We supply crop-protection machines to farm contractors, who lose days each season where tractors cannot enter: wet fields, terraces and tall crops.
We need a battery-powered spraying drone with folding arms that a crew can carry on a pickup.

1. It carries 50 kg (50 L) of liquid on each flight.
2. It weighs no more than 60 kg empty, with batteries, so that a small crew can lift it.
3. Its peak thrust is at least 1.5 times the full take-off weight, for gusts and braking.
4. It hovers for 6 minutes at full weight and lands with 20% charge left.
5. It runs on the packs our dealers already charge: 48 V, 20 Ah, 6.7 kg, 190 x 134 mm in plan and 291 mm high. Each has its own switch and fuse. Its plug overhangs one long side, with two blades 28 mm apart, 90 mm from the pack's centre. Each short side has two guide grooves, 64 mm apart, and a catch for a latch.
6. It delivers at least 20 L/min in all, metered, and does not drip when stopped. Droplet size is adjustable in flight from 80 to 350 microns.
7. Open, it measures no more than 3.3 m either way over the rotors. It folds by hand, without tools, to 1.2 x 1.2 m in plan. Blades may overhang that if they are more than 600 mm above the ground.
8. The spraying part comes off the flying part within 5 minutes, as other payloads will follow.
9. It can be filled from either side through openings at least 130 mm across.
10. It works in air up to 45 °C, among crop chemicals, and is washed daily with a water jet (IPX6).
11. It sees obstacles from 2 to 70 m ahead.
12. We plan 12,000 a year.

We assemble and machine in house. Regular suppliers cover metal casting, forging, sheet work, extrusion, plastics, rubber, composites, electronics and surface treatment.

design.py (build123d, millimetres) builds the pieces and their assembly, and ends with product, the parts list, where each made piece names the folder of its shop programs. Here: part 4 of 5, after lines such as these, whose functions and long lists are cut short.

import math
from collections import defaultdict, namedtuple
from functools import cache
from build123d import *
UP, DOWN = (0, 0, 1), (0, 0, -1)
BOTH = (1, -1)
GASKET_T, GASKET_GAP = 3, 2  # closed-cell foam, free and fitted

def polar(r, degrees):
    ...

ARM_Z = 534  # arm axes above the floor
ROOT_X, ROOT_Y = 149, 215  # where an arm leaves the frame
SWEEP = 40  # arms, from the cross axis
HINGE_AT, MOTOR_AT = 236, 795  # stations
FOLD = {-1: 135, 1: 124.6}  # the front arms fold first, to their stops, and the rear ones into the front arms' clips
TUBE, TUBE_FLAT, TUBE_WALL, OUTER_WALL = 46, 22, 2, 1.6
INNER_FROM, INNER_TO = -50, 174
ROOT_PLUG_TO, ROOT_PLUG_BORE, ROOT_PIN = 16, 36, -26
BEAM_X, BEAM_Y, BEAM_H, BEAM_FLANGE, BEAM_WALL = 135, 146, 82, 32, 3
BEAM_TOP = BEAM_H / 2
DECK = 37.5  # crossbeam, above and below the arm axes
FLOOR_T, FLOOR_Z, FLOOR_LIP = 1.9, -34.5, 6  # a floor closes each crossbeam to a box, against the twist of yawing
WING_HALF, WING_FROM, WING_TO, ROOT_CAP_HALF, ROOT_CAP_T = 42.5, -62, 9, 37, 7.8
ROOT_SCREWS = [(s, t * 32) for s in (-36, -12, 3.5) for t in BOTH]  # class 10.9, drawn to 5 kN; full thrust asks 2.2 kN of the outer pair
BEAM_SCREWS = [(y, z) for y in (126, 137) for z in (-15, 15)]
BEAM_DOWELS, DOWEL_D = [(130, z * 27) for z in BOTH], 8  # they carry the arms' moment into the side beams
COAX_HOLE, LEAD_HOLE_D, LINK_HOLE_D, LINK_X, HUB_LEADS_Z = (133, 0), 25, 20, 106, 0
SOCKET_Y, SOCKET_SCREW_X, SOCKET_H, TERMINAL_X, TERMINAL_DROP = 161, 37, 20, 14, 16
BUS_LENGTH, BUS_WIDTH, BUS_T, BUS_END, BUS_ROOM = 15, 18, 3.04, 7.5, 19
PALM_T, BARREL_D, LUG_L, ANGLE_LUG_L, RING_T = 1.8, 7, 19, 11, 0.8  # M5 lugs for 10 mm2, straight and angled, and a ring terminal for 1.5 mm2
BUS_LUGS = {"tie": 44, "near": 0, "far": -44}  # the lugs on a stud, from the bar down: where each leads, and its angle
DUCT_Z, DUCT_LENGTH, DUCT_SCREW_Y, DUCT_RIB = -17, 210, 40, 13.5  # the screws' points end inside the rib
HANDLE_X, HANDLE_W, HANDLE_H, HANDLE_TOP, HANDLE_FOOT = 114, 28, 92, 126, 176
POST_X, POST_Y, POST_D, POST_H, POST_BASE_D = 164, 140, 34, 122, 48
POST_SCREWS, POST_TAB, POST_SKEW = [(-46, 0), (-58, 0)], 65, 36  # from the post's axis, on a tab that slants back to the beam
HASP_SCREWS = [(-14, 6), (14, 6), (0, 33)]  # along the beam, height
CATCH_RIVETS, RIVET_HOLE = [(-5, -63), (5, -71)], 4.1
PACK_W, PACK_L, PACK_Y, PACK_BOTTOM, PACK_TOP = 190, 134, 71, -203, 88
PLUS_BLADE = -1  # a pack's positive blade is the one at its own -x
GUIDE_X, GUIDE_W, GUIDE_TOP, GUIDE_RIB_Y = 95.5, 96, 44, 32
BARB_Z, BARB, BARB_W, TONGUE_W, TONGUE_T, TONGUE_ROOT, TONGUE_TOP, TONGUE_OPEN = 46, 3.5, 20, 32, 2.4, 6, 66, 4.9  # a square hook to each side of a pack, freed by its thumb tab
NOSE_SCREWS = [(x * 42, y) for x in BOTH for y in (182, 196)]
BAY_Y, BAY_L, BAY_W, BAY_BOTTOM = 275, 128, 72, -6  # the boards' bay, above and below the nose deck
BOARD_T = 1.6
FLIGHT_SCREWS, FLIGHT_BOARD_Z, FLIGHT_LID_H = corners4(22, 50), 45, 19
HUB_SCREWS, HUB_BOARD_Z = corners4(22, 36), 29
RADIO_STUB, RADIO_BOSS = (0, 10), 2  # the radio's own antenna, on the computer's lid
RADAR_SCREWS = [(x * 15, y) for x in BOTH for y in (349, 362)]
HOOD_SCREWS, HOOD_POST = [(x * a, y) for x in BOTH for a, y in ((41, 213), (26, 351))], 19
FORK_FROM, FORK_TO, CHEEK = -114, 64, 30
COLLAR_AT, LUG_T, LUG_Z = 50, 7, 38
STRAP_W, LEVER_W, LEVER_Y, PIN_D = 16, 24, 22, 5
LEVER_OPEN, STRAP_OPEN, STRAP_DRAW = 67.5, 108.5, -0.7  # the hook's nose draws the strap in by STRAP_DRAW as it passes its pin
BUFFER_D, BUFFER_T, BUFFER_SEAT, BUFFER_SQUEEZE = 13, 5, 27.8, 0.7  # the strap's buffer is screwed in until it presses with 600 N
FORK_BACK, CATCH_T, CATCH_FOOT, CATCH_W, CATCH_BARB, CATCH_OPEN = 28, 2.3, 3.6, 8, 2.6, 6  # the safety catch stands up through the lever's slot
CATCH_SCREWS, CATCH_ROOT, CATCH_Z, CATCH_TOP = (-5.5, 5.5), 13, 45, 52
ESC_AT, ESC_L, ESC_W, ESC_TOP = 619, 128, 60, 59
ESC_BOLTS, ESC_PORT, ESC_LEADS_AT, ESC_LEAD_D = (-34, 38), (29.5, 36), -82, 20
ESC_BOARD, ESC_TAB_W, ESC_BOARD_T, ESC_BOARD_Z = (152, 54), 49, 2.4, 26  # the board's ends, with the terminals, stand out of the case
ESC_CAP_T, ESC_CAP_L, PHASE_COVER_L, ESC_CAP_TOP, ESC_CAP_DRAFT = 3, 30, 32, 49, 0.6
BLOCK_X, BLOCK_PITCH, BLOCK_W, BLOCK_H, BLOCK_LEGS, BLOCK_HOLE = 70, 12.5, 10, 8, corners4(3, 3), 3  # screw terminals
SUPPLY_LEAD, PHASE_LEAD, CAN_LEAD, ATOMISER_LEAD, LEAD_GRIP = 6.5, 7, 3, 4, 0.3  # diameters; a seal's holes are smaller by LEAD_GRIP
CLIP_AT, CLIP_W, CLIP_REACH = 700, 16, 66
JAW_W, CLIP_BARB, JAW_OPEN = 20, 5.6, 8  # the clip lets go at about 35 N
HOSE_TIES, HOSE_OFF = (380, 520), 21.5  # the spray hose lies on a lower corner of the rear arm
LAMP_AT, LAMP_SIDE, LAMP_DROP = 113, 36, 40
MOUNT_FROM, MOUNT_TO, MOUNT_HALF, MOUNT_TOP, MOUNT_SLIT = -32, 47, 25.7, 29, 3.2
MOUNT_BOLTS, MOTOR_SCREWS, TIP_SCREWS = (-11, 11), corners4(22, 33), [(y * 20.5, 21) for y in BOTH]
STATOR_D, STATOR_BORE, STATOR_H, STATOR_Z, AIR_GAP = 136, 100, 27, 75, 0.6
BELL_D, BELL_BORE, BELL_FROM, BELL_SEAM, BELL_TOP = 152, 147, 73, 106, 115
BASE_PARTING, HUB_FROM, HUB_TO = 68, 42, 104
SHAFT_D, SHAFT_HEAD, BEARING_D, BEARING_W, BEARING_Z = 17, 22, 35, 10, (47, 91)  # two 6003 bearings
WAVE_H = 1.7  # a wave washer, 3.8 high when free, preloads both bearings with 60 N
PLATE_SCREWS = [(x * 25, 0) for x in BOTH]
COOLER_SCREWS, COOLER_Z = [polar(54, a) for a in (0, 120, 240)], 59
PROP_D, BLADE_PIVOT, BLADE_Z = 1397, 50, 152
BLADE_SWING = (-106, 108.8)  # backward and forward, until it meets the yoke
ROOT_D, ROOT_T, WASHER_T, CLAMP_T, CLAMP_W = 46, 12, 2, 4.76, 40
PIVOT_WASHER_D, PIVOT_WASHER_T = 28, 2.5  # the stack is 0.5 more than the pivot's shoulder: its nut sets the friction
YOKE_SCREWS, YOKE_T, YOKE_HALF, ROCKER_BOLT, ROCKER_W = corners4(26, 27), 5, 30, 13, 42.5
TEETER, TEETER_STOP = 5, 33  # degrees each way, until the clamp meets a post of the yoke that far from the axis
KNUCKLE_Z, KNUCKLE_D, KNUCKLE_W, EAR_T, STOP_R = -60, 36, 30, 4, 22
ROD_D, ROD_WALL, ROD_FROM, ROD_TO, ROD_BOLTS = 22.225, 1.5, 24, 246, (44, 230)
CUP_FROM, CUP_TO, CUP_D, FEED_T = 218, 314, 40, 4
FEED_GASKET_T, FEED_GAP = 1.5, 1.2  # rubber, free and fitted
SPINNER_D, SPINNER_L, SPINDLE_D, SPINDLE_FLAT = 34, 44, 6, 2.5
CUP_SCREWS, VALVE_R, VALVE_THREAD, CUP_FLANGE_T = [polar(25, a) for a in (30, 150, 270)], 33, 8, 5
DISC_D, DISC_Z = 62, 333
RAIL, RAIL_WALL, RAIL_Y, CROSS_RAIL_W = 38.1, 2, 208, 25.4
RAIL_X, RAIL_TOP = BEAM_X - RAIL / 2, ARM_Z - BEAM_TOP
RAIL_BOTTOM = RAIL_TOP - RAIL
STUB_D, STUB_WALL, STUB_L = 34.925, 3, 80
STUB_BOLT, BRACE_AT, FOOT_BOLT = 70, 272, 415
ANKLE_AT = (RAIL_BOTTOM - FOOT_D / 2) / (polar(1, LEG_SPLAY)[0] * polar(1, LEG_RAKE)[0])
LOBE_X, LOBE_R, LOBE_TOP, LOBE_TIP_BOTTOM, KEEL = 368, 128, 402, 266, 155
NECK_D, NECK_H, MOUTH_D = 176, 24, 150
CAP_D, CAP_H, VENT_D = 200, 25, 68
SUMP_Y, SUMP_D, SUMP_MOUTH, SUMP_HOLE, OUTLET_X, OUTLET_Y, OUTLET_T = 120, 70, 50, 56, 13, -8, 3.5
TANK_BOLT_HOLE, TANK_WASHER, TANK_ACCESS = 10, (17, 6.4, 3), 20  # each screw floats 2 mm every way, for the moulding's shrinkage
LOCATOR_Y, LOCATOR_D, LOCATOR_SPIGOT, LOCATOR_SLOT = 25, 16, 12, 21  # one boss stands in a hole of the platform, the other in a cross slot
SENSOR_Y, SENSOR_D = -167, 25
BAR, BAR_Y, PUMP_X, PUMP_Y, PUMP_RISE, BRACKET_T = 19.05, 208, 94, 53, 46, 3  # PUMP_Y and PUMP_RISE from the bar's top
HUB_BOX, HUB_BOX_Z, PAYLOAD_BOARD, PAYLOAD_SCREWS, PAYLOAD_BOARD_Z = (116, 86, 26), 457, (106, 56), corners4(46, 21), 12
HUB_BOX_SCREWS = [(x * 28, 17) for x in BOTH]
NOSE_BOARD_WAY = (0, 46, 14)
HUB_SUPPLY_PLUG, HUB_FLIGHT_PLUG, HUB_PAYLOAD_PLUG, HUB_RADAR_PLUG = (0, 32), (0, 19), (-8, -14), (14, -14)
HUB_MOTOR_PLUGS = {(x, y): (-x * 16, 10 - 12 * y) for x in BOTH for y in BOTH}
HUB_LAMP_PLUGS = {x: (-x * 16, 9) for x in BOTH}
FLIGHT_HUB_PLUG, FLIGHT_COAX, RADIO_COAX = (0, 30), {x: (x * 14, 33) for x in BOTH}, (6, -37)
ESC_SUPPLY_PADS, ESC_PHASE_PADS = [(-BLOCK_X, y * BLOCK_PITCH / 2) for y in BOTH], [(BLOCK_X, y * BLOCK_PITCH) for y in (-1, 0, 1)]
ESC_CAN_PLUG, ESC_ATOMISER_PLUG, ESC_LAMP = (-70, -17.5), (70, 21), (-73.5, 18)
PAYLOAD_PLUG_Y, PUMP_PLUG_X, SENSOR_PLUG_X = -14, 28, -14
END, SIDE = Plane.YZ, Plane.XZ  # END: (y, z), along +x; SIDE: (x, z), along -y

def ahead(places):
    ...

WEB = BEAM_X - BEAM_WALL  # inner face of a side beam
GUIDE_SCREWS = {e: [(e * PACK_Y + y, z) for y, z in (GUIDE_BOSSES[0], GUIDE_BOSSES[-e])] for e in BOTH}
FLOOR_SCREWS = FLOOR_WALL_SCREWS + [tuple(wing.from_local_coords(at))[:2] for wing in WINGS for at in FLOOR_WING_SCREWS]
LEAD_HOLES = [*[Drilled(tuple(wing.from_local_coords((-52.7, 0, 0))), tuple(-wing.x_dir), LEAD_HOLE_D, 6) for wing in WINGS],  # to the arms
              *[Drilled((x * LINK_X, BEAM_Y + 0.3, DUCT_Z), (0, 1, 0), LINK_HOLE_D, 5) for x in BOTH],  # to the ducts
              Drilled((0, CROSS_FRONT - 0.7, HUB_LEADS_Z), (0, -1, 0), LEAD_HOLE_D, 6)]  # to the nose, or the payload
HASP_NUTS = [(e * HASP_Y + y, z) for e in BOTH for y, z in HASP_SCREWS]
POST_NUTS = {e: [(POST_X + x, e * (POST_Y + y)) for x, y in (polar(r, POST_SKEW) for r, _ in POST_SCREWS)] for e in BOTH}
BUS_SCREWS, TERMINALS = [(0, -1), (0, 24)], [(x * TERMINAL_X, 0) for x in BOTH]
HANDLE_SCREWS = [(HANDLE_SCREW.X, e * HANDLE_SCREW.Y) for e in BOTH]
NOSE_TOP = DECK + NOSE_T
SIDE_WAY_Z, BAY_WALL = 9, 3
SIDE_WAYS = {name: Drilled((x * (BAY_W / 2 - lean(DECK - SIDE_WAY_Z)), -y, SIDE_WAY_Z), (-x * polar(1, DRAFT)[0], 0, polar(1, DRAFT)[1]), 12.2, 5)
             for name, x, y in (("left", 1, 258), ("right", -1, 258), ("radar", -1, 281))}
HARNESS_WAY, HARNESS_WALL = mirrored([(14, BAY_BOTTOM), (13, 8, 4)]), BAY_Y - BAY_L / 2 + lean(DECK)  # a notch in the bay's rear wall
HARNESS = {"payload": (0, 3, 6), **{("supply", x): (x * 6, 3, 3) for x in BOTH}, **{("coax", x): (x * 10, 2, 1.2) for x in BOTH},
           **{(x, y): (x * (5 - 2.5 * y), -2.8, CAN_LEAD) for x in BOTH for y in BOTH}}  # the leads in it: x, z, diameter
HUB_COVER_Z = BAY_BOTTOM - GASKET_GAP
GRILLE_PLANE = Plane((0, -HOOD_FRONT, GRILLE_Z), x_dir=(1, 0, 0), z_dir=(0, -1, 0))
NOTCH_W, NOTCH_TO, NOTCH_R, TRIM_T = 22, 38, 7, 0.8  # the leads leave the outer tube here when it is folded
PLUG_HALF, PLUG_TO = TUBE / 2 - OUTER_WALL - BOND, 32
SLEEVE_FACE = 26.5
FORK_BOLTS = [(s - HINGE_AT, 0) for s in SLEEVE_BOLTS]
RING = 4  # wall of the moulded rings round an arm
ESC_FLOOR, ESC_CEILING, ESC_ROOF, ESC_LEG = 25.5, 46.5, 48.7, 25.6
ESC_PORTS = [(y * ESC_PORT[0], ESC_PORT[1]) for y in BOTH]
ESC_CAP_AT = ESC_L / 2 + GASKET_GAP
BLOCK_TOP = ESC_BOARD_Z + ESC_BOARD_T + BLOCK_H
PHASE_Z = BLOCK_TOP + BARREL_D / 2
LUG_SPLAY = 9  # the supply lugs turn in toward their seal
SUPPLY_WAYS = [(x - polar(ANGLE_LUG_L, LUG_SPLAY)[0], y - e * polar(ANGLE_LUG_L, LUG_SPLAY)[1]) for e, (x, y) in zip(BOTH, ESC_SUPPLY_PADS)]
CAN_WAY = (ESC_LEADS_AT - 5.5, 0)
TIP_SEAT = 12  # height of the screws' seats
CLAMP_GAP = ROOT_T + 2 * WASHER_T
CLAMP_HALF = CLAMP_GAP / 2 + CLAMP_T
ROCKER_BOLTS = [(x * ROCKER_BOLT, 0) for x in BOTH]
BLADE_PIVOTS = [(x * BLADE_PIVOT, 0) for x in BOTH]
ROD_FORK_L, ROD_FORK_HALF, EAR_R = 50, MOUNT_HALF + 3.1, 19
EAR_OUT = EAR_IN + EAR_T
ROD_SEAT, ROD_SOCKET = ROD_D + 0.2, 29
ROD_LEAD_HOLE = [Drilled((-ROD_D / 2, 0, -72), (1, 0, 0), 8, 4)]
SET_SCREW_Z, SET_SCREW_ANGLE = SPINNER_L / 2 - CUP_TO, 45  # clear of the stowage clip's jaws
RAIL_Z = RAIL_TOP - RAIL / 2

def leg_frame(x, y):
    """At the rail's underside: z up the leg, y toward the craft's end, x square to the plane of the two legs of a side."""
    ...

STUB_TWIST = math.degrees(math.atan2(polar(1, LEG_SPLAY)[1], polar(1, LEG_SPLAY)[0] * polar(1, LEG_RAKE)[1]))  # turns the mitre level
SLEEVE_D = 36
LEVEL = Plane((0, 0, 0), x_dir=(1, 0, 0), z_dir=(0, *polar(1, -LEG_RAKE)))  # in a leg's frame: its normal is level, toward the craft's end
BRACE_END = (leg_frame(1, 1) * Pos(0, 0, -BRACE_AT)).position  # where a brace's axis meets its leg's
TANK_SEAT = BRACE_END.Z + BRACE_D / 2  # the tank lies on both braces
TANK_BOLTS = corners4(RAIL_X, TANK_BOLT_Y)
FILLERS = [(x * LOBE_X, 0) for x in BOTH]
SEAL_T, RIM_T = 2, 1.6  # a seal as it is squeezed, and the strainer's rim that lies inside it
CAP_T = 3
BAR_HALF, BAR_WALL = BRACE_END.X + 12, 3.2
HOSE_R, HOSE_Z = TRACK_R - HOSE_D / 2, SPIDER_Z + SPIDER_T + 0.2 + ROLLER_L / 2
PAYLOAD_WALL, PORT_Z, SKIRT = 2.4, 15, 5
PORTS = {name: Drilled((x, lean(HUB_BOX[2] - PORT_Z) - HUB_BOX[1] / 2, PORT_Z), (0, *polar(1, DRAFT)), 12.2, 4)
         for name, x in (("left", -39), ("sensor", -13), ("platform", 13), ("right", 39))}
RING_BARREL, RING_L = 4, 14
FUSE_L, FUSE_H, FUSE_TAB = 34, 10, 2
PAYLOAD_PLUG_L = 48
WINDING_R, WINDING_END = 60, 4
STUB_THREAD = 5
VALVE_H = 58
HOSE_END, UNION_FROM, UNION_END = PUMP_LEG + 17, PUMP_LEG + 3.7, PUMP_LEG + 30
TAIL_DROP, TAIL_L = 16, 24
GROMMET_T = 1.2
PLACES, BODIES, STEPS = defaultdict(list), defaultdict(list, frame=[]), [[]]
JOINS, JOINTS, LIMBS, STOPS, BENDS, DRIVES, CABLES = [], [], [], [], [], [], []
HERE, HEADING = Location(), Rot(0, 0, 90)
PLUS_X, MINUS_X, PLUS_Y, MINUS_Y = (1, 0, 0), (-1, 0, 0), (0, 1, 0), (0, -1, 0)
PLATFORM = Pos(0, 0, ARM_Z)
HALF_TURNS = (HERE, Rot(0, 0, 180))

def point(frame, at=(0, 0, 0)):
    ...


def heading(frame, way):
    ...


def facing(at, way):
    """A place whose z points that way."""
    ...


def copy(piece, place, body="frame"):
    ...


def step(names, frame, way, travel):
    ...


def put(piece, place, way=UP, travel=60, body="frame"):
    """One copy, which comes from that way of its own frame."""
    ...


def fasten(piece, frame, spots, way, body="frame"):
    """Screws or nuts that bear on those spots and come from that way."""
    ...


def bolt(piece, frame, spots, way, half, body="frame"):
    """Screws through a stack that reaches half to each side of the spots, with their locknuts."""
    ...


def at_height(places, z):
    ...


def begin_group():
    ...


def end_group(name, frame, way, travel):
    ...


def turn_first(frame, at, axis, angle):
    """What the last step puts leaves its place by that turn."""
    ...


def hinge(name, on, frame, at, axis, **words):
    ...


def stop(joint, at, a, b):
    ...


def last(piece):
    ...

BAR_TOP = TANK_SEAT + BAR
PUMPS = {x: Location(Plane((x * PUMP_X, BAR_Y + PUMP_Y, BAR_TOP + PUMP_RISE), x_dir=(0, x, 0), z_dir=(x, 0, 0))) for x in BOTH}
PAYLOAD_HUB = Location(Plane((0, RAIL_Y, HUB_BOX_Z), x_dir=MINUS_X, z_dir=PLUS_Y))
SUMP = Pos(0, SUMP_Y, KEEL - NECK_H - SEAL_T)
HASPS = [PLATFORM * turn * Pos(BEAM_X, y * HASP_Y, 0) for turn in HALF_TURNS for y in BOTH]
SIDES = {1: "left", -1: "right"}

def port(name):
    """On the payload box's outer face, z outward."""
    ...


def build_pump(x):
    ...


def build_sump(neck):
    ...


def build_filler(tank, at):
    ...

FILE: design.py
def build_module():
    rails = [put("Side rail", turn * Pos(RAIL_X, 0, RAIL_Z)) for turn in HALF_TURNS[:1]]
    crosses = [put("Cross rail", turn * Pos(0, RAIL_Y - CROSS_RAIL_W / 2, RAIL_Z)) for turn in HALF_TURNS]
    rails.append(put("Side rail", HALF_TURNS[1] * Pos(RAIL_X, 0, RAIL_Z)))
    JOINS.extend([rail, cross, "weld"] for rail in rails for cross in crosses)
    sockets = {(x, y): leg_frame(x, y) * Rot(0, 0, -x * y * STUB_TWIST) for x in BOTH for y in BOTH}
    for (x, y), place in sockets.items():
        JOINS.append([put("Leg socket", place, DOWN), rails[x < 0], "weld"])
        JOINS.append([put("Rail plug", Pos(x * RAIL_X, y * RAIL_Y, RAIL_Z) * Rot(-90 * y, 0, 0)), rails[x < 0], "press"])
    for k, place in enumerate(HASPS):
        put("Hasp catch", place, PLUS_X)
        JOINS.extend([rivet, rails[k // 2], "stake"] for rivet in fasten("Blind rivet", place, [(2, *at) for at in CATCH_RIVETS], PLUS_X))

    begin_group()
    tank = put("Tank", HERE)
    for x, y in TANK_BOLTS:
        JOINS.append([put("Tank insert", Pos(x, y, RAIL_BOTTOM)), tank, "press"])
    bung = put("Grommet 25x5", Pos(0, SENSOR_Y, RAIL_BOTTOM))
    JOINS.extend([[bung, tank, "press"], [put("Level sensor", Pos(0, SENSOR_Y, RAIL_BOTTOM + GROMMET_T), travel=300), bung, "press"]])
    JOINS.append([put("Sump collar", Pos(0, SUMP_Y, KEEL) * Rot(180, 0, 0)), tank, "weld"])
    for at in FILLERS:
        build_filler(tank, at)
    end_group("tank", HERE, DOWN, 120)
    for piece, z in (("Tank washer", 0), ("Button screw M6x16", TANK_WASHER[2])):
        step([copy(piece, Pos(x, y, RAIL_BOTTOM + RAIL_WALL + z)) for x, y in TANK_BOLTS], HERE, UP, 55)
    build_sump(last("Sump collar"))
    for x, rail in zip(BOTH, rails):
        JOINS.append([put("Locating boss", Pos(x * RAIL_X, LOCATOR_Y, RAIL_TOP)), rail, "glue"])

    for x in BOTH:  # a brace with its two tees slides up the first leg; the second leg goes through the other tee
        legs = [leg_frame(x, y) for y in BOTH]
        put("Leg", legs[0], DOWN, 90)
        begin_group()
        brace = put("Brace", Pos(x * BRACE_END.X, 0, BRACE_END.Z) * Rot(90, 0, 0))
        for leg in legs:
            JOINS.append([put("Brace tee", leg * Pos(0, 0, -BRACE_AT), LEVEL.z_dir), brace, "glue"])
        end_group(f"{SIDES[x]} brace", legs[0], DOWN, 230)
        put("Leg", legs[1], DOWN, 320)
        for y, leg in zip(BOTH, legs):
            put("Foot", leg * Pos(0, 0, -ANKLE_AT), DOWN, 70)
            cross = sockets[x, y] * facing((0, 0, -STUB_BOLT), (x * y, 0, 0))  # the nut lies toward the tank
            fasten("Button screw M4x40", cross, [(0, 0, -STUB_D / 2)], DOWN)
            put("Locknut M4", cross * Pos(0, 0, STUB_D / 2), travel=5.5)
            bolt("Button screw M5x45", leg, [(0, 0, -BRACE_AT), (0, 0, -FOOT_BOLT)], (x * y, 0, 0), SLEEVE_D / 2)

    put("Pump bar", Pos(0, BAR_Y, BAR_TOP - BAR / 2), PLUS_X, 480)
    bolt("Button screw M5x45", HERE, [(x * BRACE_END.X, BAR_Y, TANK_SEAT) for x in BOTH], DOWN, BAR)
    for x in BOTH:
        JOINS.append([put("Bar plug", Pos(x * BAR_HALF, BAR_Y, BAR_TOP - BAR / 2) * Rot(0, 90 * x, 0), travel=12), "Pump bar-1", "press"])
        build_pump(x)

    put("Payload box", PAYLOAD_HUB)
    fasten("Tapping screw 4.2x9.5", PAYLOAD_HUB, at_height(HUB_BOX_SCREWS, 2.5), UP)
    for name in PORTS:
        put("Payload socket" if name == "platform" else "Cable gland", port(name), travel=12)
        put("Gland nut", port(name) * Pos(0, 0, -PAYLOAD_WALL), DOWN, 7)
    put("Payload board", PAYLOAD_HUB * Pos(0, 0, PAYLOAD_BOARD_Z))
    put("Payload gasket", PAYLOAD_HUB * Pos(0, 0, HUB_BOX[2]))
    put("Payload lid", PAYLOAD_HUB * Pos(0, 0, HUB_BOX[2] + GASKET_GAP))
    fasten("Tapping screw 2.9x25", PAYLOAD_HUB, at_height(PAYLOAD_SCREWS, HUB_BOX[2] + GASKET_GAP + 2.5), UP)


def fit_grommets(wall, place, holes):
    for hole in holes:
        JOINS.append([put(f"Grommet {hole.d}x5", place * facing(hole.at, -Vector(hole.along)), travel=8), wall, "press"])


def build_crossbeam(place):
    begin_group()
    beam = put("Crossbeam", place)
    fit_grommets(beam, place, LEAD_HOLES)
    end_group(beam.lower(), place, PLUS_Y, 60)
    return beam


def build_side_beam(place, front):
    begin_group()
    beam = put("Side beam", place)
    nuts = fasten("Clinch nut M5", place, [(WEB, *at) for at in HASP_NUTS], MINUS_X) + fasten("Clinch nut M4", place, at_height(POST_NUTS[front], BEAM_TOP - BEAM_WALL), DOWN)
    JOINS.extend([nut, beam, "press"] for nut in nuts)
    end_group(beam.lower(), place, PLUS_X, 60)


def build_frame():
    crossbeams = []
    for turn, front in zip(HALF_TURNS, (-1, 1)):
        crossbeams.append(build_crossbeam(PLATFORM * turn))
        build_side_beam(PLATFORM * turn, front)
    for turn, ends in zip(HALF_TURNS, (crossbeams, crossbeams[::-1])):
        side = PLATFORM * turn
        for e, beam in zip(BOTH, ends):
            JOINS.extend([pin, beam, "press"] for pin in fasten("Dowel 8x10", side, [(BEAM_X - 10, e * y, z) for y, z in BEAM_DOWELS], PLUS_X))
        fasten("Button screw M5x10", side, [(BEAM_X, e * y, z) for e in BOTH for y, z in BEAM_SCREWS], PLUS_X)
        put("Wiring duct", side, MINUS_X)
        fasten("Tapping screw 4.2x16", side, [(BEAM_X, e * DUCT_SCREW_Y, DUCT_Z) for e in BOTH], PLUS_X)
        for y in BOTH:
            guide = side * Pos(0, y * PACK_Y, 0)
            LIMBS.append({"name": f"battery latch {len(PLACES['Battery guide']) + 1}", "of": put("Battery guide", guide, MINUS_X), "range": [0, TONGUE_OPEN],
                          "box": [[GUIDE_X - BARB - 1, -TONGUE_W / 2 - 1, TONGUE_ROOT], [GUIDE_X + 8, TONGUE_W / 2 + 1, TONGUE_TOP + 1]],
                          "at": point(guide, (GUIDE_X + 1.5, 0, TONGUE_ROOT)), "axis": heading(guide, PLUS_Y)})
            fasten("Tapping screw 4.2x16", side, [(BEAM_X, *at) for at in GUIDE_SCREWS[y]], PLUS_X)
        socket = side * Pos(0, SOCKET_Y, DECK)
        put("Battery socket", socket)
        fasten("Cap screw M3x8", socket, [(x * SOCKET_SCREW_X, 0, 3) for x in BOTH], UP)
        put("Bus holder", socket * Pos(0, 0, -TERMINAL_DROP), DOWN, 80)


BUS_Z = DECK - TERMINAL_DROP  # the bars' backs
FUSE = PLATFORM * Pos(0, -SOCKET_Y - BUS_SCREWS[0][1], BUS_Z - BUS_ROOM - 2)


def bar_side(pole, end):
    """The two packs are alike and stand back to back, so the positive bar is on the left in front and on the right behind."""
    return PLUS_BLADE * pole * end


def under_bar(pole, end, along, drop, angle):
    """The place of a lug under a bus bar."""
    x, (u, v) = bar_side(pole, end), polar(1, angle)
    return PLATFORM * Location(Plane((x * TERMINAL_X, end * (SOCKET_Y + along), BUS_Z - BUS_T - drop), x_dir=(x * u, end * v, 0), z_dir=DOWN))


def bus_lug(pole, end, lead):
    return under_bar(pole, end, BUS_LENGTH, list(BUS_LUGS).index(lead) * PALM_T, BUS_LUGS[lead])


def feed_ring(pole):
    return under_bar(pole, -1, 0, 0, -15)


def build_bus(end):
    """The front bars also feed the hub, through a fuse."""
    place, front = PLATFORM * HALF_TURNS[end < 0] * Pos(0, SOCKET_Y, BUS_Z), end < 0
    for pole in BOTH:
        bar = place * Pos(PLUS_BLADE * pole * TERMINAL_X, 0, -BUS_T)
        begin_group()
        JOINS.append([put("Bus bar", bar), put("Clinch stud M5x18", bar * facing((0, BUS_LENGTH, BUS_T), DOWN), DOWN, 20), "press"])
        end_group(last("Bus bar").lower(), bar, DOWN, 80)
        if front:
            put("Ring terminal", feed_ring(pole))
        fasten("Cap screw M5x12", bar, [(0, 0, -RING_T * front)], DOWN)
        for lead in BUS_LUGS:
            put("Cable lug", bus_lug(pole, end, lead))
        fasten("Locknut M5", bar, [(0, BUS_LENGTH, -PALM_T * len(BUS_LUGS))], DOWN)
    put("Bus cover", place * Pos(0, 0, -BUS_ROOM), DOWN)
    if front:
        put("Fuse holder", FUSE, DOWN)
    fasten("Tapping screw 2.9x13", place, [(*at, -BUS_ROOM - 2 - tab) for at, tab in zip(BUS_SCREWS, (FUSE_TAB * front, 0))], DOWN)


def close_crossbeam(place):
    floor = place * Pos(0, 0, FLOOR_Z - FLOOR_T)
    put("Crossbeam floor", floor, DOWN)
    fasten("Button screw M6x12", floor, at_height(FLOOR_SCREWS, 0), DOWN)


NOSE_BAY = PLATFORM * Pos(0, -BAY_Y, 0)
RADIO = NOSE_BAY * Pos(*RADIO_STUB, NOSE_TOP + FLIGHT_LID_H + RADIO_BOSS)
POSTS = {x: PLATFORM * Pos(x * POST_X, -POST_Y, BEAM_TOP) * HALF_TURNS[x < 0] * Rot(0, 0, -x * POST_SKEW) for x in BOTH}


def side_way(name):
    """On the outer face of the nose's bay, z outward."""
    return PLATFORM * Location(Plane(SIDE_WAYS[name].at, x_dir=PLUS_Y, z_dir=-Vector(SIDE_WAYS[name].along)))


def build_nose():
    nose = put("Nose frame", PLATFORM)
    fasten("Cap screw M5x14", PLATFORM, at_height(ahead(NOSE_SCREWS), NOSE_TOP), UP)
    put("Hub board", NOSE_BAY * Pos(0, 0, HUB_BOARD_Z) * Rot(0, 180, 0))
    for name in SIDE_WAYS:
        put("Cable gland", side_way(name), travel=12)
        put("Gland nut", side_way(name) * Pos(0, 0, -BAY_WALL), DOWN, 7)
    JOINS.append([put("Harness seal", PLATFORM * Pos(0, -HARNESS_WALL, 0), DOWN), nose, "glue"])
    put("Hub gasket", NOSE_BAY * Pos(0, 0, HUB_COVER_Z), DOWN)
    begin_group()
    cover = put("Hub cover", NOSE_BAY * Pos(0, 0, HUB_COVER_Z))
    JOINS.append([put("Vent membrane", NOSE_BAY * Pos(0, 0, HUB_COVER_Z)), cover, "glue"])
    end_group("hub cover", NOSE_BAY, DOWN, 60)
    fasten("Cap screw M3x45", NOSE_BAY, at_height(HUB_SCREWS, HUB_COVER_Z - 2), DOWN)
    JOINS.append([put("Computer gasket", NOSE_BAY * Pos(0, 0, NOSE_TOP)), nose, "glue"])
    put("Flight board", NOSE_BAY * Pos(0, 0, FLIGHT_BOARD_Z))
    put("Computer lid", NOSE_BAY * Pos(0, 0, NOSE_TOP))
    fasten("Cap screw M3x20", NOSE_BAY, at_height(FLIGHT_SCREWS, NOSE_TOP + FLIGHT_LID_H), UP)
    put("Radio antenna", RADIO, travel=10)
    put("Radar", PLATFORM, MINUS_Y, 100)
    fasten("Cap screw M4x14", PLATFORM, at_height(ahead(RADAR_SCREWS), NOSE_TOP), UP)
    hood = put("Hood", PLATFORM)
    fasten("Tapping screw 3.5x32", PLATFORM, at_height(ahead(HOOD_SCREWS), DECK), DOWN)
    JOINS.append([put("Grille", PLATFORM * Location(GRILLE_PLANE), travel=6), hood, "glue"])
    for x, post in POSTS.items():
        JOINS.append([put("Grommet 6x9", PLATFORM * facing((x * BEAM_X, -COAX_HOLE[0], COAX_HOLE[1]), (x, 0, 0)), travel=12), f"Side beam-{1 + (x < 0)}", "press"])
        base = put("Antenna base", post)
        fasten("Button screw M4x12", post, at_height(POST_SCREWS, 4), UP)
        JOINS.append([put("Antenna", post * Pos(0, 0, 16)), base, "glue"])
        JOINS.append([put("Antenna radome", post * Pos(0, 0, 6), travel=120), base, "glue"])


Arm = namedtuple("Arm", "name x y spin hub blades")  # spin 1: anticlockwise from above; hub and blades: their angles as they stand
ARMS = [Arm("front left", 1, -1, 1, 82, (90, -62)), Arm("front right", -1, -1, -1, -20, (-39, 90)),
        Arm("rear left", 1, 1, -1, 90, (0, 0)), Arm("rear right", -1, 1, 1, 90, (0, 0))]


def arm_frame(arm):
    along = polar(1, SWEEP)
    return Location(Plane((arm.x * ROOT_X, arm.y * ROOT_Y, ARM_Z), x_dir=(arm.x * along[0], arm.y * along[1], 0), z_dir=UP))


def fold_side(arm):
    return -arm.x * arm.y


def lamp_frame(arm):
    return Pos((arm_frame(arm) * Pos(LAMP_AT, -fold_side(arm) * LAMP_SIDE, -LAMP_DROP)).position)


def build_hinge(arm):
    frame, side, body = arm_frame(arm), fold_side(arm), f"{arm.name} arm"
    pivot = frame * Pos(HINGE_AT, 0, 0)
    handed = pivot * Rot(90 - 90 * side, 0, 0)  # fork and tube are turned over for the other hand
    collar = pivot * Pos(COLLAR_AT, 0, 0) * HALF_TURNS[side < 0]
    strap_body, lever_body, finger = f"{arm.name} strap", f"{arm.name} latch", f"{arm.name} safety catch"

    inner = put("Inner tube", frame)
    plug = put("Root plug", frame, MINUS_X, 70)
    JOINS.extend([[plug, inner, "glue"], [put("Dowel 8x10", frame * facing((ROOT_PIN, 0, -ROOT_PLUG_BORE / 2), DOWN), travel=12), plug, "press"]])
    if arm.y < 0:
        clamp = frame * Pos(LAMP_AT, 0, 0) * HALF_TURNS[side < 0]
        put("Lamp clamp", clamp, (side, 0, 0), 90)
        bolt("Cap screw M4x60", clamp, [(0, 0, 0)], PLUS_Y, TUBE / 2 + RING)
        lamp = lamp_frame(arm)
        step([copy("Work lamp", lamp), copy("Work lamp glass", lamp)], lamp, DOWN, 30)
        fasten("Cap screw M5x12", lamp, [(0, 0, RING)], UP)
    fork = put("Hinge fork", handed, PLUS_X, 70)
    bolt("Button screw M5x60", pivot, at_height(FORK_BOLTS, 0), UP, SLEEVE_FACE)
    catch = put("Grooved pin 5x24", collar * facing((-12, 0, LUG_Z), PLUS_X), travel=30)
    JOINS.extend([[fork, inner, "glue"], [catch, fork, "press"]])

    begin_group()
    tube = put("Outer tube", handed, body=body)
    block = put("Pivot block", handed, MINUS_X, body=body)
    JOINS.extend([[block, tube, "glue"], [put("Edge trim", handed, MINUS_X, body=body), tube, "glue"]])
    for way in (UP, DOWN):
        JOINS.append([put("Hinge bush", pivot * facing(Vector(way) * (TUBE / 2), way), travel=15, body=body), block, "press"])
    end_group(f"{arm.name} tube", handed, PLUS_Y, 80)
    bolt("Shoulder screw 10x60", pivot, [(0, 0, 0)], UP, CHEEK)

    begin_group()
    strap = put("Hinge strap", collar, body=strap_body)
    seat = collar * facing((0, TUBE / 2 + BUFFER_T - BUFFER_SQUEEZE, 0), MINUS_Y)
    buffer = copy("Strap buffer", seat, strap_body)
    step([buffer, copy("Buffer stud", seat, strap_body)], seat, UP, 40)
    end_group(strap_body, collar, PLUS_Y, 60)
    JOINS.append([put("Grooved pin 5x24", collar * facing((-12, 0, -LUG_Z), PLUS_X), (0, 0, side), 30), fork, "press"])
    lever = copy("Latch lever", collar, lever_body)
    STEPS[-1].append({"put": [lever], "path": [heading(collar, (0, -1.2, 2.2)), heading(collar, (0, 0, 60))]})
    pin = put("Grooved pin 5x24", collar * facing((-12, LEVER_Y, LUG_Z), PLUS_X), (0, 0, side), 30, strap_body)
    JOINS.append([pin, strap, "press"])
    LIMBS.append({"name": finger, "of": put("Safety catch", collar, (0, *polar(1, -100)), 90), "range": [0, CATCH_OPEN],
                  "box": [[-CATCH_W, -FORK_BACK - 7, CATCH_ROOT], [CATCH_W, 1 - FORK_BACK, CATCH_TOP + 1]],
                  "at": point(collar, (0, -FORK_BACK - CATCH_T / 2, CATCH_ROOT)), "axis": heading(collar, MINUS_X)})
    turn_first(collar, (0, -FORK_BACK, CATCH_ROOT), MINUS_X, 8)  # it is hooked up through the lever's slot
    fasten("Cap screw M3x8", collar, [(0, -FORK_BACK - CATCH_FOOT, z) for z in CATCH_SCREWS], MINUS_Y)

    hinge(body, "frame", pivot, (0, 0, 0), (0, 0, side), range=[0, FOLD[arm.y]], after=ready_to_fold(arm), holds_by=[buffer, tube])
    hinge(strap_body, "frame", collar, (0, 0, -LUG_Z), MINUS_X, range=[STRAP_DRAW, STRAP_OPEN], after={lever_body: LEVER_OPEN}, holds_by=[lever, catch])
    hinge(lever_body, strap_body, collar, (0, LEVER_Y, LUG_Z), MINUS_X, range=[0, LEVER_OPEN], after={strap_body: STRAP_DRAW, finger: CATCH_OPEN}, holds_by=[lever, catch])
    BENDS.append([buffer, tube])
    stop(body, 0, tube, fork)
    if arm.y < 0:
        stop(body, FOLD[arm.y], tube, fork)
    stop(strap_body, STRAP_DRAW, strap, tube)
    stop(strap_body, STRAP_OPEN, strap, fork)
    stop(lever_body, 0, lever, fork)
    stop(lever_body, LEVER_OPEN, lever, strap)


def stowed(arm, aside=0):
    """The joints' values with both blades laid together, that many degrees to the outside of the arm's fold."""
    return {f"{arm.name} rotor": arm.spin * (90 - arm.hub + fold_side(arm) * aside), f"{arm.name} blade 1": 90 - arm.blades[0], f"{arm.name} blade 2": -90 - arm.blades[1]}


def unlatched(arm):
    return {f"{arm.name} latch": LEVER_OPEN, f"{arm.name} strap": STRAP_OPEN}


def ready_to_fold(arm):
    """A rear arm folds with its rod up, once the front arm of its side is folded and has its blades out of the way."""
    if arm.y < 0:
        return unlatched(arm) | stowed(arm)
    front = ARMS[arm.x < 0]
    folded = unlatched(front) | stowed(front, -110) | {f"{front.name} arm": FOLD[front.y], f"{front.name} clip jaw": JAW_OPEN}
    return unlatched(arm) | stowed(arm, 25) | {f"{SIDES[arm.x]} spray rod": 90} | folded


def terminal_lug(arm, at):
    """The place of the lug on a controller's terminal, x toward its barrel."""
    return arm_frame(arm) * Pos(ESC_AT + at[0], at[1], BLOCK_TOP) * Rot(0, 0, 0 if at in ESC_PHASE_PADS else 180 + math.copysign(LUG_SPLAY, at[1]))


def connect(arm, piece, terminals):
    for at in terminals:
        put(piece, terminal_lug(arm, at), travel=30, body=f"{arm.name} arm")
    fasten("Button screw M5x8", arm_frame(arm) * Pos(ESC_AT, 0, 0), at_height(terminals, BLOCK_TOP + PALM_T), UP, f"{arm.name} arm")


def build_controller(arm):
    """The terminals stand clear of the case, so the leads are screwed on from above before the cap slides over them."""
    place, body = arm_frame(arm) * Pos(ESC_AT, 0, 0), f"{arm.name} arm"
    end = place * HALF_TURNS[1] * Pos(ESC_CAP_AT, 0, 0)
    for piece, seat in (("Supply seal", end), ("Blind grommet", place * facing((ESC_LEADS_AT, 0, -TUBE / 2), DOWN))):
        JOINS.append([put(piece, seat, travel=10, body=body), last("Outer tube"), "press"])
    begin_group()
    case = put("Controller case", place, body=body)
    begin_group()
    board = put("Controller board", place * Pos(0, 0, ESC_BOARD_Z), body=body)
    for at in ESC_SUPPLY_PADS + ESC_PHASE_PADS:
        JOINS.append([put("Board terminal", place * Pos(*at, BLOCK_TOP - BLOCK_H), travel=10, body=body), board, "solder"])
    end_group(board.lower(), place, PLUS_X, 150)
    STEPS[-1].append({"put": [copy("Controller potting", place, body)], "in_place": "poured"})
    JOINS.extend([last("Controller potting"), piece, "glue"] for piece in (case, board))
    for turn in HALF_TURNS:
        put("Controller gasket", place * turn * Location(END.offset(ESC_L / 2)), body=body)
    end_group(f"{arm.name} controller", place, UP, 60)
    bolt("Cap screw M4x60", place, [(x, 0, 0) for x in ESC_BOLTS], PLUS_Y, ESC_LEG, body)
    connect(arm, "Angle lug", ESC_SUPPLY_PADS)
    cap = put("Controller cap", end, PLUS_X, body=body)
    fasten("Cap screw M3x12", end, [(ESC_CAP_T, *at) for at in ESC_PORTS], PLUS_X, body)
    JOINS.append([put("Status lens", end * Pos(0, 0, ESC_CAP_TOP) * Rot(0, ESC_CAP_DRAFT, 0), travel=30, body=body), cap, "glue"])


def connect_motor(arm):
    body, end = f"{arm.name} arm", arm_frame(arm) * Pos(ESC_AT + ESC_CAP_AT, 0, 0)
    connect(arm, "Cable lug", ESC_PHASE_PADS)
    cover = copy("Phase cover", end, body)
    STEPS[-1].append({"put": [cover], "path": [heading(end, (26, 0, 0)), heading(end, (0, 120, 0))]})
    fasten("Cap screw M3x12", end, [(ESC_CAP_T, *at) for at in ESC_PORTS], PLUS_X, body)
    seal = put("Phase seal", end * Pos(PHASE_COVER_L, 0, 0), PLUS_X, 8, body)
    JOINS.append([seal, cover, "press"])
    if arm.y < 0:  # a front arm has no atomiser
        JOINS.append([put("Blanking plug", end * facing((PHASE_COVER_L + 1.5, ESC_ATOMISER_PLUG[1], PHASE_Z), PLUS_X), travel=8, body=body), seal, "press"])

def build_motor(arm):
    place, body, rotor = arm_frame(arm) * Pos(MOTOR_AT, 0, 0), f"{arm.name} arm", f"{arm.name} rotor"
    begin_group()
    base = put("Motor base", place, body=body)
    stator = put("Stator", place * Pos(0, 0, STATOR_Z), body=body)
    JOINS.append([stator, base, "glue"])
    rings = []
    for z in reversed(BEARING_Z):
        if rings:
            put("Bearing spacer", place * Pos(0, 0, z + BEARING_W), DOWN, 80, rotor)
        rings.append([copy("Bearing outer", place * Pos(0, 0, z), body), copy("Bearing inner", place * Pos(0, 0, z), rotor)])
        step(rings[-1], place, DOWN, 80)
    put("Cooling cover", place, DOWN, body=body)
    fasten("Cap screw M3x8", place, at_height(COOLER_SCREWS, COOLER_Z - 2), DOWN, body)
    begin_group()
    hub = place * Rot(0, 0, arm.hub)
    bell = put("Rotor bell", hub, body=rotor)
    magnets = put("Magnet ring", hub * Pos(0, 0, STATOR_Z), DOWN, body=rotor)
    shaft = put("Motor shaft", hub, travel=90, body=rotor)
    end_group(f"{arm.name} bell", place, UP, 90)
    put("Circlip", hub * Pos(0, 0, BEARING_Z[0] - 1), DOWN, 30, rotor)
    put("Wave washer", place * Pos(0, 0, BEARING_Z[0] - WAVE_H), DOWN, 30, body)
    put("Cover plate", place * Pos(0, 0, HUB_FROM), DOWN, body=body)
    fasten("Cap screw M3x8", place, at_height(PLATE_SCREWS, HUB_FROM - 2.5), DOWN, body)
    JOINS.extend([[magnets, bell, "glue"], [shaft, bell, "press"], [rings[0][0], base, "glue"], *([inner, shaft, "press"] for _, inner in rings)])
    end_group(f"{arm.name} motor", place, UP, 40)
    fasten("Cap screw M6x16", place, at_height(MOTOR_SCREWS, MOUNT_TOP - 6), DOWN, body)
    hinge(rotor, body, place, (0, 0, STATOR_Z), (0, 0, arm.spin))
    DRIVES.append({"joint": rotor, "by": [stator, magnets], "rated": 18, "peak": 30, "speed": 12900})


def build_propeller(arm):
    hub, rotor, rocker = arm_frame(arm) * Pos(MOTOR_AT, 0, 0) * Rot(0, 0, arm.hub), f"{arm.name} rotor", f"{arm.name} teeter"
    clamp = hub * Pos(0, 0, BLADE_Z)
    yoke = put("Hub yoke", hub * Pos(0, 0, BELL_TOP), body=rotor)
    fasten("Cap screw M6x16", hub, at_height(YOKE_SCREWS, BELL_TOP + YOKE_T), UP, rotor)
    cushion = put("Hub cushion", hub * Pos(0, 0, BELL_TOP + YOKE_T), body=rotor)
    begin_group()
    block = put("Clamp block", clamp, body=rocker)
    for way in (PLUS_Y, MINUS_Y):
        JOINS.append([put("Hinge bush", clamp * facing(Vector(way) * (ROCKER_W / 2), way), travel=15, body=rocker), block, "press"])
    plate = put("Clamp plate", clamp * Pos(0, 0, -CLAMP_HALF), DOWN, body=rocker)
    for k, (turn, angle) in enumerate(zip(HALF_TURNS, arm.blades), 1):
        root, body = clamp * turn * Pos(BLADE_PIVOT, 0, 0), f"{arm.name} blade {k}"
        put("Blade washer", root * Pos(0, 0, -CLAMP_GAP / 2), body=rocker)
        wing = put("Blade CCW" if arm.spin > 0 else "Blade CW", root * Rot(0, 0, angle), body=body)
        shim = put("Blade washer", root * Pos(0, 0, ROOT_T / 2), body=rocker)
        ends = sorted(round(arm.spin * swing - angle, 1) for swing in BLADE_SWING)
        hinge(body, rocker, root, (0, 0, 0), UP, range=ends, after={f"{arm.name} blade {3 - k}": -arm.blades[2 - k]}, holds_by=[shim, wing])
        for end in ends:
            stop(body, end, wing, yoke)
    put("Clamp plate", clamp * Pos(0, 0, CLAMP_GAP / 2), body=rocker)
    bolt("Cap screw M5x35", clamp, at_height(ROCKER_BOLTS, 0), UP, CLAMP_HALF, rocker)
    for z in BOTH:
        fasten("Pivot washer", clamp, at_height(BLADE_PIVOTS, z * CLAMP_HALF), (0, 0, z), rocker)
    bolt("Shoulder screw 10x30", clamp, at_height(BLADE_PIVOTS, 0), UP, CLAMP_HALF + PIVOT_WASHER_T, rocker)
    end_group(f"{arm.name} propeller", hub, UP, 60)
    bolt("Shoulder screw 10x60", clamp, [(0, 0, 0)], PLUS_Y, YOKE_HALF, rotor)  # the nut seats on the shoulder, and can't pinch the ears
    hinge(rocker, rotor, clamp, (0, 0, 0), PLUS_Y, range=[-TEETER, TEETER], holds_by=[cushion, plate])
    for end in (-TEETER, TEETER):
        stop(rocker, end, plate, yoke)


def rod_frames(arm):
    """The knuckle's frame, and the atomiser's, whose valve faces away from the folded front arm."""
    knuckle = arm_frame(arm) * Pos(MOTOR_AT, 0, KNUCKLE_Z)
    return knuckle, knuckle * HALF_TURNS[fold_side(arm) > 0]


def build_spray_rod(arm):
    (place, head), body = rod_frames(arm), f"{arm.name} arm"
    rod, disc = f"{SIDES[arm.x]} spray rod", f"{SIDES[arm.x]} atomiser"
    fork = last("Rod fork")
    pin = put("Spring pin 5x40", place * facing((0, -20, STOP_R), PLUS_Y), travel=45, body=body)
    JOINS.append([pin, fork, "press"])
    begin_group()
    knuckle = put("Rod knuckle", place, body=rod)
    tube = put("Spray rod", place, DOWN, body=rod)
    JOINS.append([put("Grommet 8x4", place * facing(ROD_LEAD_HOLE[0].at, MINUS_X), travel=8, body=rod), tube, "press"])
    cup = put("Atomiser cup", head, DOWN, body=rod)
    bolt("Button screw M4x35", head, [(0, 0, -z) for z in ROD_BOLTS], MINUS_Y, ROD_SOCKET / 2, rod)
    face = head * Pos(0, 0, -CUP_TO)
    unit = [copy("Atomiser motor", face, rod), copy("Atomiser spindle", face * Rot(180, 0, 0), disc)]
    step(unit, face, DOWN, 60)
    fasten("Set screw M4x4", head * Rot(0, 0, SET_SCREW_ANGLE), [(SPINNER_D / 2 + 4, 0, SET_SCREW_Z)], PLUS_X, rod)
    put("Drip valve", face * Pos(0, VALVE_R, CUP_FLANGE_T), travel=10, body=rod)
    put("Hose clip 12", face * Pos(0, VALVE_R, VALVE_H - 4), travel=14, body=rod)
    put("Feed gasket", face * Pos(0, 0, -FEED_GASKET_T), DOWN, body=rod)
    put("Feed cover", face * Pos(0, 0, -FEED_GAP), DOWN, body=rod)
    fasten("Cap screw M3x12", face, at_height(CUP_SCREWS, -FEED_GAP - FEED_T), DOWN, rod)
    put("Atomiser disc", head * Pos(0, 0, -DISC_Z), DOWN, body=disc)
    fasten("Cap screw M3x8", head, [(0, 0, -DISC_Z)], DOWN, disc)
    end_group(rod, place, DOWN, 60)
    put("Hexagon bolt M8x50", head * Location(SIDE.offset(EAR_OUT)), body=body)
    put("Star knob", head * facing((0, EAR_OUT, 0), PLUS_Y), travel=20, body=body)
    hinge(rod, body, place, (0, 0, 0), PLUS_Y, range=[0, 90], holds_by=[fork, knuckle])
    hinge(disc, rod, face, (0, 0, 0), DOWN)
    for angle in (0, 90):
        stop(rod, angle, knuckle, pin)
    stop(body, FOLD[arm.y], cup, f"Stowage clip-{1 + (arm.x < 0)}")
    for station in HOSE_TIES:
        STEPS[-1].append({"put": [copy("Cable tie", arm_frame(arm) * Pos(station, 0, 0) * HALF_TURNS[fold_side(arm) > 0], body)], "in_place": "tied"})
        JOINS.append([last("Cable tie"), last("Outer tube"), "tie"])
    DRIVES.append({"joint": disc, "by": unit, "rated": 0.08, "peak": 0.2, "speed": 96000})


def build_arm(arm):
    frame, side, body = arm_frame(arm), fold_side(arm), f"{arm.name} arm"
    mount = frame * Pos(MOTOR_AT, 0, 0)
    begin_group()
    build_hinge(arm)
    build_controller(arm)
    if arm.y < 0:
        clip = frame * Pos(CLIP_AT, 0, 0) * HALF_TURNS[side < 0]
        root = Vector(0, CUP_D / 2 + 1 - CLIP_REACH, KNUCKLE_Z - 8)
        LIMBS.append({"name": f"{arm.name} clip jaw", "of": put("Stowage clip", clip, (side, 0, 0), 170, body), "range": [0, JAW_OPEN],
                      "box": [list(root - (JAW_W, CUP_D + 6, 22)), list(root + (JAW_W, 7, 0))], "at": point(clip, root), "axis": heading(clip, PLUS_X)})
        bolt("Cap screw M4x60", clip, [(0, 0, 0)], PLUS_Y, TUBE / 2 + RING, body)
    put("Motor mount", mount, PLUS_X, 110, body)
    build_motor(arm)
    connect_motor(arm)
    spots = [(x, 0, 0) for x in MOUNT_BOLTS]
    if arm.y < 0:
        bolt("Button screw M5x60", mount, spots, (0, -side, 0), MOUNT_HALF, body)
    else:
        put("Rod fork", mount * HALF_TURNS[side > 0], DOWN, body=body)
        bolt("Cap screw M5x70", mount, spots, (0, side, 0), ROD_FORK_HALF, body)
        build_spray_rod(arm)
    put("Tip cap", mount * Pos(MOUNT_TO, 0, 0), PLUS_X, body=body)
    fasten("Cap screw M3x20", mount, [(MOUNT_TO + TIP_SEAT, *at) for at in TIP_SCREWS], PLUS_X, body)
    end_group(body, frame, UP, 150)
    JOINS.append([put("Root cap", frame), last("Inner tube"), "clamp"])
    fasten("Cap screw M5x20", frame, at_height(ROOT_SCREWS, ROOT_CAP_T), UP)


def build():
    build_module()
    begin_group()
    build_frame()
    for arm in ARMS:
        build_arm(arm)
    build_nose()
    for end in BOTH:
        build_bus(end)
    for turn in HALF_TURNS:
        close_crossbeam(PLATFORM * turn)
    for turn in HALF_TURNS:
        place = PLATFORM * turn * Pos(HANDLE_X, 0, BEAM_TOP)
        put("Handle", place)
        fasten("Cap screw M5x12", place, at_height(HANDLE_SCREWS, 4), UP)
    end_group("platform", HERE, UP, 120)
    for place in HASPS:  # each bail is hooked under its catch
        STEPS[-1].append({"put": [copy("Hasp", place), copy("Hasp bail", place)], "path": [heading(place, (0, 0, -7)), heading(place, (30, 0, 0))]})
        fasten("Button screw M5x8", place, [(2, *at) for at in HASP_SCREWS], PLUS_X)
    put("Payload plug", port("platform"), travel=15)
    for arm in ARMS:
        build_propeller(arm)
    for turn, guides in zip(HALF_TURNS, ((1, 4), (2, 3))):
        place = PLATFORM * turn * Pos(0, PACK_Y, 0)
        step([copy("Battery", place), copy("Battery grip", place)], place, UP, 360)
        JOINS.extend([last("Battery"), f"Battery guide-{k}", "snap"] for k in guides)
    lay_cables()


# ---------------------------------------------------------------- cables and hoses
POSITIVE, NEGATIVE, SIGNAL, HOSE = "red rubber", "black rubber", "dark grey rubber", "black rubber"


def run(frame, *points, body="frame"):
    return [(body, Vector(point(frame, at))) for at in points]


def cable(d, finish, *runs):
    marks = [mark for part in runs for mark in part]
    legs = [(b[1] - a[1]).normalized() for a, b in zip(marks, marks[1:])]
    ways = [(a + b).normalized() for a, b in zip(legs[:1] + legs, legs + legs[-1:])]
    CABLES.append({"d": d, "finish": finish, "through": [[body, list(at), [round(v, 4) for v in way]] for (body, at), way in zip(marks, ways)]})


HUB_FACE = HUB_BOARD_Z - BOARD_T - 1


def hub_plug(at):
    return -at[0], at[1] - BAY_Y, HUB_FACE


def through_harness(lane):
    """From the nose's bay, through its seal, into the front crossbeam under the bus cover."""
    x, z, _ = HARNESS[lane]
    return run(PLATFORM, (x, -HARNESS_WALL - 6, z), (x, -HARNESS_WALL - 3, z), (x, 1.5 - HARNESS_WALL, z), (0.9 * x, -202, z - 2), (x, -192, z - 9))


def from_hub(at, lane):
    (x, y, z), (u, w, _) = hub_plug(at), HARNESS[lane]
    return run(PLATFORM, (x, y, z), ((x + u) / 2, y + 9, w + 6)) + through_harness(lane)


def from_lug(place, reach=LUG_L, barrel=BARREL_D, body="frame"):
    return run(place, (reach, 0, barrel / 2), (reach + 4, 0, barrel / 2), body=body)


def through_duct(x, dx, dz):
    """From the front crossbeam along a side beam into the rear one."""
    half = [(x * 70, -168, DUCT_Z + dz), (x * (96 + dx), -163, DUCT_Z + dz), (x * (106 + dx), -147, DUCT_Z + dz), (x * (112.5 + dx), -105, DUCT_Z + dz),
            (x * (113 + dx), -70, DUCT_Z + dz)]
    return run(PLATFORM, *half, *[(a, -b, c) for a, b, c in reversed(half)])


def through_gland(place):
    return run(place, (0, 0, -12), (0, 0, -7), (0, 0, 21), (0, 0, 30))


def along_arm(arm, y, z, over, way, top):
    """From the arm's root up through the supply seal. The leads leave the inner tube on the side away from the fold, and cross behind the pivot
    in a braided sleeve: folded, they lie in the fork in one open loop, and leave the outer tube through its lined notch."""
    frame, side, (lead, v) = arm_frame(arm), fold_side(arm), (ESC_AT + way[0], way[1])
    return (run(frame, (-68, side * (11 - y), z), (-40, side * (11 - y), z), (ROOT_PLUG_TO, side * (9 - y), z), (LAMP_AT, -side * y, over),
                (INNER_TO - 8, -side * 16, z), (HINGE_AT - 25, side * 7, z))
            + run(frame, (HINGE_AT + PLUG_TO, side * 15, z), (HINGE_AT + NOTCH_TO + 30, side * 12, z), (lead - 60, v, -8), (lead - 20, v, -6), (lead, v, 14), (lead, v, ESC_FLOOR - 6), (lead, v, top),
                  body=f"{arm.name} arm"))


def lay_arm_leads(arm):
    frame, body, x, y = arm_frame(arm), f"{arm.name} arm", arm.x, arm.y
    for pole, finish, way in zip(BOTH, (POSITIVE, NEGATIVE), SUPPLY_WAYS):
        start = from_lug(bus_lug(pole, y, "near"))
        if bar_side(pole, y) != x:  # it loops under the bus cover
            loop = [(-46, 156, 9), (-62, 158, -9), (-42, 160, -28), (10, 162, -26)]
            start = from_lug(bus_lug(pole, y, "far")) + run(PLATFORM, *[(x * u, y * v, w) for u, v, w in loop])
        cable(SUPPLY_LEAD, finish, start, run(PLATFORM, (x * 70, y * 164, pole * 5)), along_arm(arm, 16, pole * 5, pole * 5.5, way, BLOCK_TOP - BLOCK_H))
    link = through_duct(x, 3.4, 0)[:-2] + run(PLATFORM, (x * 88, 176, DUCT_Z), (x * 62, 180, -12), (x * 62, 158, -4)) if y > 0 else run(PLATFORM, (x * 62, -172, -4))
    u, v = ESC_AT + ESC_CAN_PLUG[0], ESC_CAN_PLUG[1]
    cable(CAN_LEAD, SIGNAL, from_hub(HUB_MOTOR_PLUGS[x, y], (x, y)), run(PLATFORM, (x * 30, -176, -16)), link, along_arm(arm, 10, 0, 4, CAN_WAY, 32),
          run(frame, (u - 16, v / 2, 42), (u - 7, v, 41), (u, v, BLOCK_TOP - 5), body=body))
    out = ESC_AT + ESC_CAP_AT + PHASE_COVER_L + 1
    for at, angle in zip(ESC_PHASE_PADS, (200, 180, 160)):
        u, v = polar(WINDING_R - 3.2, angle)
        cable(PHASE_LEAD, NEGATIVE, from_lug(terminal_lug(arm, at), body=body),
              run(frame, (out, at[1], PHASE_Z), (MOTOR_AT + u - 6, (at[1] + 3 * v) / 4, PHASE_Z + 5.5), (MOTOR_AT + u, v, COOLER_Z), (MOTOR_AT + u, v, STATOR_Z - WINDING_END), body=body))
    if y < 0:
        cable(4, NEGATIVE, run(PLATFORM, hub_plug(HUB_LAMP_PLUGS[x])), through_gland(side_way(SIDES[x])), run(PLATFORM, (x * 120, -268, -30)),
              run(lamp_frame(arm), (-x * 45, 0, -24), (-x * 23, 0, -26)))
        return
    u, v = ESC_AT + ESC_ATOMISER_PLUG[0], ESC_ATOMISER_PLUG[1]
    cable(ATOMISER_LEAD, NEGATIVE, run(frame, (u, v, BLOCK_TOP - 5), (u + 12, v, PHASE_Z), (out - 6, v, PHASE_Z), (out + 1, v, PHASE_Z), (out + 16, 28, 30), (out + 24, 28, 0),
                                       (out + 28, 21, -24), (MOTOR_AT - 42, 4, -52), body=body),
          run(rod_frames(arm)[0], (-32, 0, -54), (-11, 0, -72), (0, 0, -84), (3, 0, -104), (4, 0, -160), (5, 0, -ROD_BOLTS[1]), (0, 0, SPINNER_L - CUP_TO), body=f"{SIDES[x]} spray rod"))


def lay_tie(pole, finish):
    """Ties like poles of the two packs together. It takes the duct beside its front bar, and crosses over under the rear bus cover"""
    x = bar_side(pole, -1)
    crossing = [(70, 171, -26), (40, 174, -29), (0, 180, pole * 4 - 25), (-42, 187, -29), (-57, 192, -22), (-61, 196, -5), (-53, 197, 9)]
    cable(7, finish, from_lug(bus_lug(pole, -1, "tie")), run(PLATFORM, (x * 52, -197, 8), (x * 80, -182, -14)), through_duct(x, -2, -3.5)[1:-1],
          run(PLATFORM, *[(x * u, v, w) for u, v, w in crossing]), from_lug(bus_lug(pole, 1, "tie"))[::-1])


def lay_hoses(arm):
    frame, side, (knuckle, head), x = arm_frame(arm), fold_side(arm), rod_frames(arm), arm.x
    body, rod, pump = f"{arm.name} arm", f"{SIDES[x]} spray rod", PUMPS[x] * Pos(0, 4 - UNION_END, HOSE_Z)
    inlet, outlet = -x * (HOSE_R - 1), x * (HOSE_R - 1)
    cable(14, HOSE, run(SUMP * Pos(x * OUTLET_X, OUTLET_Y, -TAIL_DROP), (0, 9, 0), (0, TAIL_L, 0), (0, 40, 0), (x * 22, 88, 2), (x * 74, 114, 20)), run(pump, (inlet, -30, 0), (inlet, 0, 0)))
    cable(12, HOSE, run(pump, (outlet, 0, 0), (outlet, -14, 2), (outlet, -44, 38), (outlet, -6, 74), (x * 4, 130, 52)),
          run(frame, (40, 0, -80), (85, 0, -42), (HINGE_AT - 50, side * 16, -42)),
          run(frame, (HINGE_AT + 50, side * 14, -56), (HINGE_AT + 105, -side * 20, -28), *[(s, -side * HOSE_OFF, -HOSE_OFF) for s in (HOSE_TIES[0], HOSE_TIES[0] + 30, HOSE_TIES[1])],
              (ESC_AT, -side * 24, -22), (MOTOR_AT - 95, -side * 30, -28), body=body),
          run(knuckle, (-24, -side * VALVE_R, -50), (0, -side * VALVE_R, -130), body=rod),
          run(head, (0, VALVE_R, CUP_FLANGE_T + VALVE_H - CUP_TO), (0, VALVE_R, VALVE_H - 10 - CUP_TO), body=rod))


def lay_coax(x):
    """From an RTK antenna, through the front crossbeam and under the hub board, up to the flight board."""
    y, u, v = -COAX_HOLE[0], x * 4, NOSE_BOARD_WAY[1]
    cable(1.2, NEGATIVE, run(POSTS[x], (0, 0, 8), (0, 0, -24)),
          run(PLATFORM, (x * 146, y, 0), (x * 136, y, 0), (x * 124, y, 0), (x * 113, -135, -3), (x * LINK_X, -147, DUCT_Z + 6), (x * 92, -165, -12), (x * 24, -182, -12)),
          through_harness(("coax", x))[::-1],
          run(NOSE_BAY, (u, v + 2, 14), (u, v, HUB_BOARD_Z), (u, v, DECK), (u, v, FLIGHT_BOARD_Z + 3), (x * 9, v - 6, FLIGHT_BOARD_Z + 8), (*FLIGHT_COAX[x], FLIGHT_BOARD_Z + 3)))


def lay_cables():
    way, plug = NOSE_BOARD_WAY[1], (PAYLOAD_PLUG_Y, PAYLOAD_BOARD_Z + 4)
    for arm in ARMS:
        lay_arm_leads(arm)
    for arm in ARMS[2:]:
        lay_hoses(arm)
    for x, y in FILLERS:  # a cord ties each cap's vent to its neck
        neck, top = Pos(x, y, LOBE_TOP) * HALF_TURNS[x < 0], NECK_H + SEAL_T + CAP_T
        cable(1.5, "white rubber", run(neck, (VENT_D / 2, 0, top + 1), (CAP_D / 2 - 12, 0, top + 2.5), (CAP_D / 2, 0, top + 2.5), (CAP_D / 2 + 2.5, 0, top / 2), (CAP_D / 2, 0, 2),
                                       *[(*polar(NECK_D / 2 - 1, angle), 2) for angle in range(10, 371, 15)]))
    feeds = {}
    for x, finish in zip(BOTH, (POSITIVE, NEGATIVE)):
        lay_tie(x, finish)
        feeds[x] = (from_lug(feed_ring(x), RING_L, RING_BARREL) + run(PLATFORM, (x * 42, -163, 14), (x * 46, -164, 2)),
                    run(PLATFORM, (x * 44, -172, -7), (x * 26, -184, -8)) + from_hub((-x * 2.5, HUB_SUPPLY_PLUG[1]), ("supply", x))[::-1])
        lay_coax(x)
        cable(5, NEGATIVE, run(PAYLOAD_HUB, (-x * PUMP_PLUG_X, *plug)), through_gland(port(SIDES[x])), run(PUMPS[x], (0, 60, -64), (0, 27, -64)))
    cable(3, POSITIVE, feeds[1][0], run(FUSE, (FUSE_L + 4, 2, -FUSE_H / 2), (FUSE_L, 3, -FUSE_H / 2)))
    cable(3, POSITIVE, run(FUSE, (FUSE_L, -3, -FUSE_H / 2), (FUSE_L + 4, -4, -FUSE_H / 2)), feeds[1][1])
    cable(3, NEGATIVE, *feeds[-1])
    cable(1.2, NEGATIVE, run(RADIO, (0, 0, -STUB_THREAD), (0, -5, -STUB_THREAD - 4)), run(NOSE_BAY, (RADIO_COAX[0], -20, FLIGHT_BOARD_Z + 8), (*RADIO_COAX, FLIGHT_BOARD_Z + 5)))
    cable(3, SIGNAL, run(NOSE_BAY, (*HUB_FLIGHT_PLUG, HUB_FACE), (0, 25, 11), (0, 40, 11), (0, way + 1, HUB_FACE), (0, way + 1, DECK), (0, way + 1, FLIGHT_BOARD_Z),
                         (0, way + 1, FLIGHT_BOARD_Z + 3), (0, way - 8, FLIGHT_BOARD_Z + 10), (*FLIGHT_HUB_PLUG, FLIGHT_BOARD_Z + 3)))  # hub to flight computer
    cable(6, SIGNAL, run(PLATFORM, hub_plug(HUB_RADAR_PLUG)), through_gland(side_way("radar")), run(PLATFORM, (-78, -296, 14)))
    cable(6, NEGATIVE, from_hub(HUB_PAYLOAD_PLUG, "payload"), run(PLATFORM, (28, -176, -18)), through_duct(1, -2, 3.5),
          run(PLATFORM, (24, 176, -12), (2, 194, -6), (0, 212, -4), (0, 238, -24)),
          run(PAYLOAD_HUB, (0, 20, 40), (6, -44, 46)), run(port("platform"), (0, 40, 54), (0, 20, 76), (0, 0, 58), (0, 0, PAYLOAD_PLUG_L)))  # payload lead
    cable(4, NEGATIVE, run(port("platform"), (0, 0, -7), (0, 0, -12)), run(PAYLOAD_HUB, (0, *plug)))  # from the socket to the board
    cable(3, SIGNAL, run(Pos(0, 0, RAIL_BOTTOM), (15, SENSOR_Y, 7), (68, -160, 6), (89, -139, 1), (98, -120, -6), (98.5, -100, -8), (98.5, 0, -8), (98.5, 100, -8),
                         (98, 120, -6), (89, 139, 2), (77, 158, 4), (66, 182, -1.6), (60, 200, -16), (50, 203, -50), (28, 207, -84), (15, 219, -84)),
          through_gland(port("sensor"))[::-1], run(PAYLOAD_HUB, (SENSOR_PLUG_X, *plug)))  # level sensor
